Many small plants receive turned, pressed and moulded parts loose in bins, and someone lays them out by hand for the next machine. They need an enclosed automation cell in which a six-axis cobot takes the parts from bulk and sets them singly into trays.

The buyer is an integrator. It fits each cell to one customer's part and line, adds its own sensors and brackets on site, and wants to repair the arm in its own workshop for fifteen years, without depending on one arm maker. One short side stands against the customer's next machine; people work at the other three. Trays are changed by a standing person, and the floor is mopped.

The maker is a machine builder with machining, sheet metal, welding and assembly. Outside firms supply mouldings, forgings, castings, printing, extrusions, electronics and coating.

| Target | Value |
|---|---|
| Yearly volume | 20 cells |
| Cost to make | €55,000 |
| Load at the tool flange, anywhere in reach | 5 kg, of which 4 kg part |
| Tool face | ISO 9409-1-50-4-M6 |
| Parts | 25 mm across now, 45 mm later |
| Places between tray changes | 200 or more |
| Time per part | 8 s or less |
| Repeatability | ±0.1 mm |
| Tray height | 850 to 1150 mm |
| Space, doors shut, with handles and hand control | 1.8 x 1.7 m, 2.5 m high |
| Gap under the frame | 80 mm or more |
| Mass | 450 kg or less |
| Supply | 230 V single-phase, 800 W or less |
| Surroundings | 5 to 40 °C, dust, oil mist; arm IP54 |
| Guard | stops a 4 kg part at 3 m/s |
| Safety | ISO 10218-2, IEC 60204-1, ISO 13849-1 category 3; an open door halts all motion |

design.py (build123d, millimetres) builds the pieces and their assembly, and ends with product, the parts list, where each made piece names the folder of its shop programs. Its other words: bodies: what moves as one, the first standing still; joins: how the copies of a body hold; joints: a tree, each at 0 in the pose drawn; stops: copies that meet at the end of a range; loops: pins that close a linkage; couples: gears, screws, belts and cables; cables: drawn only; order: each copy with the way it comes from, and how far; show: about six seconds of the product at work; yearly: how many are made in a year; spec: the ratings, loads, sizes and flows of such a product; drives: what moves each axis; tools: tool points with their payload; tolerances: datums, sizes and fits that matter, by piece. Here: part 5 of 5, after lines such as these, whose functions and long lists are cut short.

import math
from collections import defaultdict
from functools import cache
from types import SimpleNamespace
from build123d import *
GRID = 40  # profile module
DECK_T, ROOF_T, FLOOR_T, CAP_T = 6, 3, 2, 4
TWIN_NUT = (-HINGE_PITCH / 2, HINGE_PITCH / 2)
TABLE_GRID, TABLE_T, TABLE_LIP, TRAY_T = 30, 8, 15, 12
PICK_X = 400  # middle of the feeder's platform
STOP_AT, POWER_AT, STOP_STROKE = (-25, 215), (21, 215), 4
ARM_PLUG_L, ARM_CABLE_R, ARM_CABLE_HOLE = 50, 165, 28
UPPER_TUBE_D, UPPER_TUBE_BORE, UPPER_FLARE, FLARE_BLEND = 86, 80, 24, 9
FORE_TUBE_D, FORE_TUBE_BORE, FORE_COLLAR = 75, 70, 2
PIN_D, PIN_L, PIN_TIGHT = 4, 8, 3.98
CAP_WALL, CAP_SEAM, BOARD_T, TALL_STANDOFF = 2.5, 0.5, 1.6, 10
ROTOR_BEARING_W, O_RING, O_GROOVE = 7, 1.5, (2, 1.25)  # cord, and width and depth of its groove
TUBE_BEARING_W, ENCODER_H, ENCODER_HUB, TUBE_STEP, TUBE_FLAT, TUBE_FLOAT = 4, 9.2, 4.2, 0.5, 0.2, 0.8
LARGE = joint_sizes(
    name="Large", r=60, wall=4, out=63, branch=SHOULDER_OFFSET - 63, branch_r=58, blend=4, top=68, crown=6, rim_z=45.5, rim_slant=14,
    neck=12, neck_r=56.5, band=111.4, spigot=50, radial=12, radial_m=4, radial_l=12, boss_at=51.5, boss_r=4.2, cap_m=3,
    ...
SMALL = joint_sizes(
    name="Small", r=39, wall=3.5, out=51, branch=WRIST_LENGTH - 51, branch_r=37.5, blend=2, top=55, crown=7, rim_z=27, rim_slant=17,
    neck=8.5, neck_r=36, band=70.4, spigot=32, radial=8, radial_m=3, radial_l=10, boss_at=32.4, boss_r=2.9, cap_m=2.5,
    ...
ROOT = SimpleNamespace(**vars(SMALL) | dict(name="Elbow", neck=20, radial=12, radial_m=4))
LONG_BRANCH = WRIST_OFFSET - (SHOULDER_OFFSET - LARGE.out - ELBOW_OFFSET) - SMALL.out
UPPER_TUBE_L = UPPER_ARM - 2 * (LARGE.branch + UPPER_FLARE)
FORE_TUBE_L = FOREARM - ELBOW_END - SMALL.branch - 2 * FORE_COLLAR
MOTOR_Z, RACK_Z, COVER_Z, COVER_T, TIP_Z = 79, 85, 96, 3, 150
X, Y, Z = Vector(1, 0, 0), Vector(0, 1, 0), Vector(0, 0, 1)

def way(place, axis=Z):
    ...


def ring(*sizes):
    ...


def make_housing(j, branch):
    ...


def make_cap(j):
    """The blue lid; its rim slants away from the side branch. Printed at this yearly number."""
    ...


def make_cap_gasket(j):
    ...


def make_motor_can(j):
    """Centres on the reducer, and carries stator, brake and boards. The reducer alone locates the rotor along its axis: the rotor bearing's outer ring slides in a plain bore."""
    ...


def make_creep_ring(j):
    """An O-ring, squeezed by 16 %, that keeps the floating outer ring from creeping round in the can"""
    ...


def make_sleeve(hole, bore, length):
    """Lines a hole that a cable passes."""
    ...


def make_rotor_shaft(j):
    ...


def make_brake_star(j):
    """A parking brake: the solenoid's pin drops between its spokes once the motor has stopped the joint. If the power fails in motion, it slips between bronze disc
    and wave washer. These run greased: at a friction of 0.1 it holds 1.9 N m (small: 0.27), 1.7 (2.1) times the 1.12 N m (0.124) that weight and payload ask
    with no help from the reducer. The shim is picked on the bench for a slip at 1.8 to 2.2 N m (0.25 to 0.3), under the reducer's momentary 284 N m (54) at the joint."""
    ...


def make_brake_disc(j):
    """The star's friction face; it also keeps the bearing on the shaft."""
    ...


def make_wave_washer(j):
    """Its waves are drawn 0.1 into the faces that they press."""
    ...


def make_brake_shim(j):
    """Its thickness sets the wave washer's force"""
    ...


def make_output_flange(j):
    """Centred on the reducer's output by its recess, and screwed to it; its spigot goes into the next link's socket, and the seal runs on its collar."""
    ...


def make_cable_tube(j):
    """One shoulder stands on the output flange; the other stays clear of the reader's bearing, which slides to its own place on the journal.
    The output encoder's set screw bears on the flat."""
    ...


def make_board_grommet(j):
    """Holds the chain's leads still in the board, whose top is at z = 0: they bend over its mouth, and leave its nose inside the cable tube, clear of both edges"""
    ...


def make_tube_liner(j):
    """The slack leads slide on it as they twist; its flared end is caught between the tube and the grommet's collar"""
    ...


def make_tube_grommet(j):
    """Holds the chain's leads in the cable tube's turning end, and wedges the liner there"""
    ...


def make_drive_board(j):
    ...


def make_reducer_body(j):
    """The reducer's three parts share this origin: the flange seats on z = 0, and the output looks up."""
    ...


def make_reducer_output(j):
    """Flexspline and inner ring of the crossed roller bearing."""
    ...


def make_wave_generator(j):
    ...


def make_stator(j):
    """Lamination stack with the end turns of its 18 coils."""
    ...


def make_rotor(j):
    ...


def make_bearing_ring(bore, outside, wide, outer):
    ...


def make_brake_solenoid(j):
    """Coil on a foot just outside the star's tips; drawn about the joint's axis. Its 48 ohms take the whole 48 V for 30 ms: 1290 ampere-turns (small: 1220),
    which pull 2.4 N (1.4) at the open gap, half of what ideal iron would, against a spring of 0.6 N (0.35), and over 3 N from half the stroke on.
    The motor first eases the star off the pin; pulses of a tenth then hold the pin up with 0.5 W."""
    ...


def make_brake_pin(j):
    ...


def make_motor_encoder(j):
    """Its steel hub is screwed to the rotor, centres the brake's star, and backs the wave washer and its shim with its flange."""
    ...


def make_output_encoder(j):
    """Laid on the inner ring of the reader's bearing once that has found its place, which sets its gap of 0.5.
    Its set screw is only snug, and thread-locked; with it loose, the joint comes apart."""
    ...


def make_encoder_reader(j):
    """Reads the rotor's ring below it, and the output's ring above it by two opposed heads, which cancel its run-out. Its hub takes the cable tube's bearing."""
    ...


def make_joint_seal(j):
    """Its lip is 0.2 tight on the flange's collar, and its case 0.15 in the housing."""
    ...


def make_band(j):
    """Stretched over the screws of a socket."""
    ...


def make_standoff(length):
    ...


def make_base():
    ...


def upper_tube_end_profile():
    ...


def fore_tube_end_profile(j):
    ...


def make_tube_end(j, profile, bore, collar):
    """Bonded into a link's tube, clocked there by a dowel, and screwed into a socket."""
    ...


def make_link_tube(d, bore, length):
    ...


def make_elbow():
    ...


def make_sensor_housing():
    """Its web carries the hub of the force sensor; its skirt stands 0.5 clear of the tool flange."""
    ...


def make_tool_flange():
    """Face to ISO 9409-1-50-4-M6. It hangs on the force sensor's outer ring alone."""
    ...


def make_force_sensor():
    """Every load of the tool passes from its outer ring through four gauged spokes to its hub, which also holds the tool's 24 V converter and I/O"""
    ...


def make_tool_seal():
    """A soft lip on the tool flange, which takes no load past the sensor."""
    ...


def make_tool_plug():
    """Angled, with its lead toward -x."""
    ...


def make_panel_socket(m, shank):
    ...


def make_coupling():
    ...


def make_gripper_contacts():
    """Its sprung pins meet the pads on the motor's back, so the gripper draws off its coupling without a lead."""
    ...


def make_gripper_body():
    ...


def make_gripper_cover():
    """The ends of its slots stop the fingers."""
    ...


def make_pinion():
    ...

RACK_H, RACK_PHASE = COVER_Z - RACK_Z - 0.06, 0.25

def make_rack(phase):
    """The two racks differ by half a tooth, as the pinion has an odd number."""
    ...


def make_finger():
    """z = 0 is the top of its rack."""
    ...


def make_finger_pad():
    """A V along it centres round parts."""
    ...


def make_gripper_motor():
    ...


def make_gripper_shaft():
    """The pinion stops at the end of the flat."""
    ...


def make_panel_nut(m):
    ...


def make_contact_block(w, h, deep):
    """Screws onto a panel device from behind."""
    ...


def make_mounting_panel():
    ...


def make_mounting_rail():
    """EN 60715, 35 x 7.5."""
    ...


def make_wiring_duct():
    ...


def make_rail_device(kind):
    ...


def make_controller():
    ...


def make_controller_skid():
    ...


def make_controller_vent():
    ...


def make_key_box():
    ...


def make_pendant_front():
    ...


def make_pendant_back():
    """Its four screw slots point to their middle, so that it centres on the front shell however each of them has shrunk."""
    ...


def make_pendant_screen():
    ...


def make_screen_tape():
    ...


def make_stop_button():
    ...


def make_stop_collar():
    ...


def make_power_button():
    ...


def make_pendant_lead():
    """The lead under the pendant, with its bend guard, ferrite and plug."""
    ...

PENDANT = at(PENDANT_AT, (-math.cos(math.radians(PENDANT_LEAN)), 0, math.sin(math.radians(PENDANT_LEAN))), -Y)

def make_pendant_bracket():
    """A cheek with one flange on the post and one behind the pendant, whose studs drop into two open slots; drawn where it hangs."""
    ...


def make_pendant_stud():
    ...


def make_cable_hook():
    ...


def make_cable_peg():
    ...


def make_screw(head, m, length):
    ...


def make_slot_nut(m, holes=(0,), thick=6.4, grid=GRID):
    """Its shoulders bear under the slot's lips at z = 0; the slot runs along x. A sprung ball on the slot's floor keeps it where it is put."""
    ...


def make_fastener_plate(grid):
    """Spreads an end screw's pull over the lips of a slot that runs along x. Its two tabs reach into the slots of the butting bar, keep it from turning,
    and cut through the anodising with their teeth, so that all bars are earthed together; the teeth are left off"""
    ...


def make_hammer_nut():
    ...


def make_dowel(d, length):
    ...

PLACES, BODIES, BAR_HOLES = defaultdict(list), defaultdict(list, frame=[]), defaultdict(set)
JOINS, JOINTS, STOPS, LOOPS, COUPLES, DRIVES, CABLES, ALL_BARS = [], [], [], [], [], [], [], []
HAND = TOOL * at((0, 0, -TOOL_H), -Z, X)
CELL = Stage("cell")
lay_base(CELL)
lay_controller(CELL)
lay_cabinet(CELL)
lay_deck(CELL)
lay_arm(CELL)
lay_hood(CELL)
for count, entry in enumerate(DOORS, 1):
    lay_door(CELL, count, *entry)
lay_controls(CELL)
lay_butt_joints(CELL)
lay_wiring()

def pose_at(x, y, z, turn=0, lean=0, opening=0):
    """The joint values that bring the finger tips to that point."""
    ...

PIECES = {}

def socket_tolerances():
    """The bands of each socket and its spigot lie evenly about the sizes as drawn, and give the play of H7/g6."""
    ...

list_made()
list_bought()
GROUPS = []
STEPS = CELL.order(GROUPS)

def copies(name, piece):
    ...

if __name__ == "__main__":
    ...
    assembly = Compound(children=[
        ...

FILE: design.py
        *copies("Panel nut M50", make_panel_nut(50)),  # Panel nut M50
        *copies("Mounting panel", make_mounting_panel()),  # Mounting panel
        *copies("Mounting rail", make_mounting_rail()),  # Mounting rail
        *copies("Wiring duct", make_wiring_duct()),  # Wiring duct
        *copies("Controller", make_controller()),  # Controller
        *copies("Controller skid", make_controller_skid()),  # Controller skid
        *copies("Controller vent", make_controller_vent()),  # Controller vent
        *copies("Key box", make_key_box()),  # Key box
        *copies("Pendant front", make_pendant_front()),  # Pendant front
        *copies("Pendant back", make_pendant_back()),  # Pendant back
        *copies("Pendant screen", make_pendant_screen()),  # Pendant screen
        *copies("Screen tape", make_screen_tape()),  # Screen tape
        *copies("Stop button", make_stop_button()),  # Stop button
        *copies("Stop collar", make_stop_collar()),  # Stop collar
        *copies("Stop block", make_contact_block(28, 28, 25)),  # Stop block
        *copies("Power button", make_power_button()),  # Power button
        *copies("Enabling switch", make_power_button()),  # Enabling switch
        *copies("Pendant stud", make_pendant_stud()),  # Pendant stud
        *copies("Cable hook", make_cable_hook()),  # Cable hook
        *copies("Pendant lead", make_pendant_lead()),  # Pendant lead
        *copies("Pendant bracket", make_pendant_bracket()),  # Pendant bracket
        *copies("Cable peg", make_cable_peg()),  # Cable peg
        *copies("Arm base", make_base()),  # Arm base
        *copies("Large housing", make_housing(LARGE, LARGE.branch)),  # Large housing
        *copies("Small housing", make_housing(SMALL, SMALL.branch)),  # Small housing
        *copies("Long wrist housing", make_housing(SMALL, LONG_BRANCH)),  # Long wrist housing
        *copies("Upper arm tube", make_link_tube(UPPER_TUBE_D, UPPER_TUBE_BORE, UPPER_TUBE_L)),  # Upper arm tube
        *copies("Upper arm tube end", make_tube_end(LARGE, upper_tube_end_profile(), UPPER_TUBE_BORE, UPPER_FLARE)),  # Upper arm tube end
        *copies("Elbow", make_elbow()),  # Elbow
        *copies("Forearm tube", make_link_tube(FORE_TUBE_D, FORE_TUBE_BORE, FORE_TUBE_L)),  # Forearm tube
        *copies("Forearm tube end", make_tube_end(SMALL, fore_tube_end_profile(SMALL), FORE_TUBE_BORE, FORE_COLLAR)),  # Forearm tube end
        *copies("Elbow tube end", make_tube_end(ROOT, fore_tube_end_profile(ROOT), FORE_TUBE_BORE, FORE_COLLAR)),  # Elbow tube end
        *copies("Elbow cover band", make_band(ROOT)),  # Elbow cover band
        *copies("Sensor housing", make_sensor_housing()),  # Sensor housing
        *copies("Tool seal", make_tool_seal()),  # Tool seal
        *copies("Tool flange", make_tool_flange()),  # Tool flange
        *copies("Force sensor", make_force_sensor()),  # Force sensor
        *copies("Tool socket", make_panel_socket(8, 7)),  # Tool socket
        *copies("Tool plug", make_tool_plug()),  # Tool plug
        *copies("Gripper contacts", make_gripper_contacts()),  # Gripper contacts
        *copies("Gripper coupling", make_coupling()),  # Gripper coupling
        *copies("Gripper body", make_gripper_body()),  # Gripper body
        *copies("Gripper cover", make_gripper_cover()),  # Gripper cover
        *copies("Gripper motor", make_gripper_motor()),  # Gripper motor
        *copies("Gripper motor shaft", make_gripper_shaft()),  # Gripper motor shaft
        *copies("Pinion", make_pinion()),  # Pinion
        *copies("First rack", make_rack(RACK_PHASE)),  # First rack
        *copies("Second rack", make_rack(-RACK_PHASE)),  # Second rack
        *copies("Finger", make_finger()),  # Finger
        *copies("Finger pad", make_finger_pad()),  # Finger pad
        *copies("Large standoff", make_standoff(LARGE.standoff)),  # Large standoff
        *copies("Standoff", make_standoff(SMALL.standoff)),  # Standoff
        *copies("Tall standoff", make_standoff(TALL_STANDOFF)),  # Tall standoff
        *copies("Large lead sleeve", make_sleeve(LARGE.sleeve, LARGE.sleeve - 1.5, 4)),  # Large lead sleeve
        *copies("Small lead sleeve", make_sleeve(SMALL.sleeve, SMALL.sleeve - 1.5, 4)),  # Small lead sleeve
        *copies("Arm cable sleeve", make_sleeve(ARM_CABLE_HOLE, 9.2, DECK_T)),  # Arm cable sleeve
        *copies("Breaker", make_rail_device("Breaker")),  # Breaker
        *copies("Fuse module", make_rail_device("Fuse module")),  # Fuse module
        *copies("Power supply", make_rail_device("Power supply")),  # Power supply
        *copies("Stop relay", make_rail_device("Stop relay")),  # Stop relay
        *copies("Door relay", make_rail_device("Door relay")),  # Door relay
        *copies("Terminals", make_rail_device("Terminals")),  # Terminals
        *copies("Mains terminals", make_rail_device("Mains terminals")),  # Mains terminals
        *copies("Vision computer", make_rail_device("Vision computer")),  # Vision computer
        *copies("Network switch", make_rail_device("Network switch")),  # Network switch
        *copies("IO block", make_rail_device("IO block")),  # IO block
        *copies("Large cap", make_cap(LARGE)),  # Large cap
        *copies("Large cap gasket", make_cap_gasket(LARGE)),  # Large cap gasket
        *copies("Large motor can", make_motor_can(LARGE)),  # Large motor can
        *copies("Large rotor shaft", make_rotor_shaft(LARGE)),  # Large rotor shaft
        *copies("Large brake star", make_brake_star(LARGE)),  # Large brake star
        *copies("Large brake disc", make_brake_disc(LARGE)),  # Large brake disc
        *copies("Large wave washer", make_wave_washer(LARGE)),  # Large wave washer
        *copies("Large output flange", make_output_flange(LARGE)),  # Large output flange
        *copies("Large cable tube", make_cable_tube(LARGE)),  # Large cable tube
        *copies("Large drive board", make_drive_board(LARGE)),  # Large drive board
        *copies("Large reducer body", make_reducer_body(LARGE)),  # Large reducer body
        *copies("Large reducer output", make_reducer_output(LARGE)),  # Large reducer output
        *copies("Large wave generator", make_wave_generator(LARGE)),  # Large wave generator
        *copies("Large stator", make_stator(LARGE)),  # Large stator
        *copies("Large rotor", make_rotor(LARGE)),  # Large rotor
        *copies("Large bearing outer ring", make_bearing_ring(*LARGE.bearing, ROTOR_BEARING_W, True)),  # Large bearing outer ring
        *copies("Large bearing inner ring", make_bearing_ring(*LARGE.bearing, ROTOR_BEARING_W, False)),  # Large bearing inner ring
        *copies("Large tube bearing outer ring", make_bearing_ring(LARGE.tube[0], LARGE.tube_bearing, TUBE_BEARING_W, True)),  # Large tube bearing outer ring
        *copies("Large tube bearing inner ring", make_bearing_ring(LARGE.tube[0], LARGE.tube_bearing, TUBE_BEARING_W, False)),  # Large tube bearing inner ring
        *copies("Large brake solenoid", make_brake_solenoid(LARGE)),  # Large brake solenoid
        *copies("Large brake pin", make_brake_pin(LARGE)),  # Large brake pin
        *copies("Large motor encoder", make_motor_encoder(LARGE)),  # Large motor encoder
        *copies("Large output encoder", make_output_encoder(LARGE)),  # Large output encoder
        *copies("Large encoder reader", make_encoder_reader(LARGE)),  # Large encoder reader
        *copies("Large joint seal", make_joint_seal(LARGE)),  # Large joint seal
        *copies("Large cover band", make_band(LARGE)),  # Large cover band
        *copies("Large bearing O-ring", make_creep_ring(LARGE)),  # Large bearing O-ring
        *copies("Large brake shim", make_brake_shim(LARGE)),  # Large brake shim
        *copies("Large tube liner", make_tube_liner(LARGE)),  # Large tube liner
        *copies("Large board grommet", make_board_grommet(LARGE)),  # Large board grommet
        *copies("Large tube grommet", make_tube_grommet(LARGE)),  # Large tube grommet
        *copies("Small cap", make_cap(SMALL)),  # Small cap
        *copies("Small cap gasket", make_cap_gasket(SMALL)),  # Small cap gasket
        *copies("Small motor can", make_motor_can(SMALL)),  # Small motor can

        *copies("Small rotor shaft", make_rotor_shaft(SMALL)),  # Small rotor shaft
        *copies("Small brake star", make_brake_star(SMALL)),  # Small brake star
        *copies("Small brake disc", make_brake_disc(SMALL)),  # Small brake disc
        *copies("Small wave washer", make_wave_washer(SMALL)),  # Small wave washer
        *copies("Small output flange", make_output_flange(SMALL)),  # Small output flange
        *copies("Small cable tube", make_cable_tube(SMALL)),  # Small cable tube
        *copies("Small drive board", make_drive_board(SMALL)),  # Small drive board
        *copies("Small reducer body", make_reducer_body(SMALL)),  # Small reducer body
        *copies("Small reducer output", make_reducer_output(SMALL)),  # Small reducer output
        *copies("Small wave generator", make_wave_generator(SMALL)),  # Small wave generator
        *copies("Small stator", make_stator(SMALL)),  # Small stator
        *copies("Small rotor", make_rotor(SMALL)),  # Small rotor
        *copies("Small bearing outer ring", make_bearing_ring(*SMALL.bearing, ROTOR_BEARING_W, True)),  # Small bearing outer ring
        *copies("Small bearing inner ring", make_bearing_ring(*SMALL.bearing, ROTOR_BEARING_W, False)),  # Small bearing inner ring
        *copies("Small tube bearing outer ring", make_bearing_ring(SMALL.tube[0], SMALL.tube_bearing, TUBE_BEARING_W, True)),  # Small tube bearing outer ring
        *copies("Small tube bearing inner ring", make_bearing_ring(SMALL.tube[0], SMALL.tube_bearing, TUBE_BEARING_W, False)),  # Small tube bearing inner ring
        *copies("Small brake solenoid", make_brake_solenoid(SMALL)),  # Small brake solenoid
        *copies("Small brake pin", make_brake_pin(SMALL)),  # Small brake pin
        *copies("Small motor encoder", make_motor_encoder(SMALL)),  # Small motor encoder
        *copies("Small output encoder", make_output_encoder(SMALL)),  # Small output encoder
        *copies("Small encoder reader", make_encoder_reader(SMALL)),  # Small encoder reader
        *copies("Small joint seal", make_joint_seal(SMALL)),  # Small joint seal
        *copies("Small cover band", make_band(SMALL)),  # Small cover band
        *copies("Small bearing O-ring", make_creep_ring(SMALL)),  # Small bearing O-ring
        *copies("Small brake shim", make_brake_shim(SMALL)),  # Small brake shim
        *copies("Small tube liner", make_tube_liner(SMALL)),  # Small tube liner
        *copies("Small board grommet", make_board_grommet(SMALL)),  # Small board grommet
        *copies("Small tube grommet", make_tube_grommet(SMALL)),  # Small tube grommet
        *copies("Slot nut M6", make_slot_nut(6)),  # Slot nut M6
        *copies("Slot nut M8", make_slot_nut(8)),  # Slot nut M8
        *copies("Hammer nut M6", make_hammer_nut()),  # Hammer nut M6
        *copies("Low slot nut M6", make_slot_nut(6, (0,), 4, TABLE_GRID)),  # Low slot nut M6
        *copies("Twin slot nut M6", make_slot_nut(6, TWIN_NUT)),  # Twin slot nut M6
        *copies("Fastener plate 40", make_fastener_plate(GRID)),  # Fastener plate 40
        *copies("Fastener plate 30", make_fastener_plate(TABLE_GRID)),  # Fastener plate 30
        *copies("Dowel 8x16", make_dowel(8, 16)),  # Dowel 8x16
        *copies("Dowel 6x12", make_dowel(6, 12)),  # Dowel 6x12
        *copies("Dowel 8x12", make_dowel(8, 12)),  # Dowel 8x12
        *copies("Dowel 4x8", make_dowel(PIN_D, PIN_L)),  # Dowel 4x8
        *copies("Washer M8", ring(4.2, 8, 0, 1.6)),  # Washer M8
        *copies("Insert M3", ring(1.5, 2, -6, 0)),  # Insert M3
        *copies("Insert M4", ring(2, 2.5, -8, 0)),  # Insert M4
        *copies("Button screw M6x8", make_screw("Button", 6, 8)),  # Button screw M6x8
        *copies("Button screw M4x6", make_screw("Button", 4, 6)),  # Button screw M4x6
        *copies("Button screw M6x12", make_screw("Button", 6, 12)),  # Button screw M6x12
        *copies("Button screw M6x16", make_screw("Button", 6, 16)),  # Button screw M6x16
        *copies("Button screw M8x16", make_screw("Button", 8, 16)),  # Button screw M8x16
        *copies("Button screw M8x20", make_screw("Button", 8, 20)),  # Button screw M8x20
        *copies("Cap screw M2.5x12", make_screw("Cap", 2.5, 12)),  # Cap screw M2.5x12
        *copies("Cap screw M2.5x5", make_screw("Cap", 2.5, 5)),  # Cap screw M2.5x5
        *copies("Cap screw M2.5x8", make_screw("Cap", 2.5, 8)),  # Cap screw M2.5x8
        *copies("Cap screw M3x10", make_screw("Cap", 3, 10)),  # Cap screw M3x10
        *copies("Cap screw M3x12", make_screw("Cap", 3, 12)),  # Cap screw M3x12
        *copies("Cap screw M3x16", make_screw("Cap", 3, 16)),  # Cap screw M3x16
        *copies("Cap screw M3x30", make_screw("Cap", 3, 30)),  # Cap screw M3x30
        *copies("Cap screw M3x40", make_screw("Cap", 3, 40)),  # Cap screw M3x40
        *copies("Cap screw M3x8", make_screw("Cap", 3, 8)),  # Cap screw M3x8
        *copies("Cap screw M4x10", make_screw("Cap", 4, 10)),  # Cap screw M4x10
        *copies("Cap screw M4x12", make_screw("Cap", 4, 12)),  # Cap screw M4x12
        *copies("Cap screw M4x20", make_screw("Cap", 4, 20)),  # Cap screw M4x20
        *copies("Cap screw M6x16", make_screw("Cap", 6, 16)),  # Cap screw M6x16
        *copies("Cap screw M6x25", make_screw("Cap", 6, 25)),  # Cap screw M6x25
        *copies("Cap screw M6x30", make_screw("Cap", 6, 30)),  # Cap screw M6x30
        *copies("Cap screw M6x40", make_screw("Cap", 6, 40)),  # Cap screw M6x40
        *copies("Cap screw M8x20", make_screw("Cap", 8, 20)),  # Cap screw M8x20
        *copies("Cap screw M8x40", make_screw("Cap", 8, 40)),  # Cap screw M8x40
        *copies("Set screw M2.5x4", make_screw("Set", 2.5, 4)),  # Set screw M2.5x4
        *copies("Set screw M6x10", make_screw("Set", 6, 10)),  # Set screw M6x10
        *copies("Sunk screw M3x10", make_screw("Sunk", 3, 10)),  # Sunk screw M3x10
        *copies("Sunk screw M3x8", make_screw("Sunk", 3, 8)),  # Sunk screw M3x8
        *copies("Sunk screw M4x10", make_screw("Sunk", 4, 10)),  # Sunk screw M4x10
        *copies("Sunk screw M4x12", make_screw("Sunk", 4, 12)),  # Sunk screw M4x12
        *copies("Sunk screw M6x16", make_screw("Sunk", 6, 16)),  # Sunk screw M6x16
        *copies("Sunk screw M8x25", make_screw("Sunk", 8, 25)),  # Sunk screw M8x25
        *copies("Sunk screw M8x30", make_screw("Sunk", 8, 30)),  # Sunk screw M8x30
    ])

product = {
    "name": "Enclosed cobot cell for part singulation",
    "yearly": 20,
    "pieces": PIECES,
    "bodies": BODIES,
    "joins": JOINS,  # the screws of frame, arm, gripper and feeder also get thread locker
    "joints": JOINTS,
    "stops": STOPS,
    "loops": LOOPS,
    "couples": COUPLES,
    "tolerances": socket_tolerances(),
    # Rated is the reducer's torque for its whole life at 2000 rpm. With the full payload at full reach the shoulder holds 112 N m and the wrists 13: over rated and under peak,
    # as in arms of this class with these reducer sizes. Each board limits how long, by its thermistor and the sum of its motor's current.
    "drives": DRIVES,
    "tools": [{"on": "Gripper body-1", "at": (HAND * Pos(0, 0, TIP_Z - 10)).position, "payload_kg": 4}],  # 5 kg at the flange, less the gripper
    # 230 V, 10 A: mains inlet, covered mains terminals, isolator, breaker; from there to the 24 V supply and, by the first gland, to the arm's controller.
    # Earth: from the terminals to a screw of its own in the case, in its door, and in the deck; straps from the deck to lower frame and hood, whose bars the toothed
    # fastener plates join; a core of the arm's cable to the shell of the socket in the arm's base. Earth threads are masked from the coat.
    # 24 V, 10 A from the cabinet's supply through the fuse module, 6.5 A used: computer, network switch, I/O block, safety relays and light bar.
    # The feeder hangs on the safe contacts of stop relay and door relay in series; the door relay feeds the door switches, and the network switch the camera.
    # 48 V, 12 A from the controller: arm plug and socket (16 A), then one chain with the RS-485 bus through the six drive boards to the force sensor.
    # As far as wrist 1 it runs in 1.5 mm2 on XT30 plugs (15 A). Each wrist board passes it on through an 8 A fuse, a Micro-Fit plug (8.5 A) and 0.75 mm2;
    # wrists 2 and 3 and the tool together take 6.5 A at most.
    # Each drive board: bridge to its motor (large: peak 21 A, Mega-Fit plug of 23 A, 1.5 mm2; small: peak 5 A, Micro-Fit, 0.35 mm2; all leads ETFE),
    # 0.5 A fuse and switch to its brake solenoid (two leads on a Pico-Lock plug, the only one of its kind; 1 A for 30 ms, one joint after another, then 0.1 A),
    # SPI to its encoders (three grey pairs).
    # Braking energy: the controller's chopper lies on the arm's side of its contactors and holds the rail to 52 V. Each board measures the rail and shorts its
    # motor's windings over 55 V; its suppressor stands off 54 V and takes only surges, from 60 V.
    # 24 V, 1.5 A from the force sensor's converter: tool socket, tool plug, contacts in the coupling, gripper motor.
    # Stop button (two loops, four wires), enabling switch and key switch go by their own cores to the controller's safety board, which repeats the stop to the stop relay
    # on two channels by the second gland's cable; the five door switches, in series on two channels, go to the door relay.
    # By the third gland's cable each of its two delayed contacts holds one of the controller's two contactors, which lie in series in the 48 V; their mirror
    # contacts come back into its start circuit. No processor is in this path (ISO 13849-1, category 3).
    # Door locks: the halt key has the controller's safety board stop the cell as the stop button does. An output of the I/O block then draws the bolts, through the second
    # mirror contacts of both contactors in series, so none is drawn while the 48 V is on. The start key ends that output, and the bolts spring back before the relay starts.
    # An open door, like the stop button, is a stop of category 1 (IEC 60204-1): feeder cut and arm halted on its motors, then after 0.5 s the 48 V is cut
    # and the brake pins drop into the standing stars. The gripper's brake keeps its part. With the doors shut and locked, only the start key brings the 48 V back.
    # In set-up mode the enabling switch stands in for the doors, at 250 mm/s; let go or pressed through, it opens the same contactors.
    "cables": CABLES,
    "order": GROUPS + STEPS,
    "show": [{"move": pose_at(PICK_X, 0, 1120, opening=40), "seconds": 1.2}, {"move": pose_at(PICK_X, 0, 950, opening=40), "seconds": 0.6},
             {"move": pose_at(PICK_X, 0, 950, opening=28), "seconds": 0.3}, {"move": pose_at(PICK_X, -60, 1150, 45, 25, 28), "seconds": 0.7},
             {"move": pose_at(132, -390, 1120, 90, opening=28), "seconds": 0.9}, {"move": pose_at(132, -390, 978, 90, opening=28), "seconds": 0.6},
             {"move": pose_at(132, -390, 978, 90, opening=40), "seconds": 0.3}, {"move": pose_at(132, -390, 1150, 90, opening=40), "seconds": 0.5},
             {"move": dict.fromkeys(("base", "shoulder", "elbow", "wrist 1", "wrist 2", "wrist 3", "grip"), 0), "seconds": 1.2}],
    "spec": {"grams": 375000, "volts": 230, "watts": 800,
             "loads": [{"on": "Finger-1", "newtons": 175, "way": way(HAND, X), "at": (HAND * Pos(0, 0, TIP_Z - 2)).position},
                       {"on": "Pendant front-1", "newtons": 200, "way": -way(PENDANT), "at": (PENDANT * Pos(*STOP_AT)).position}]},
}
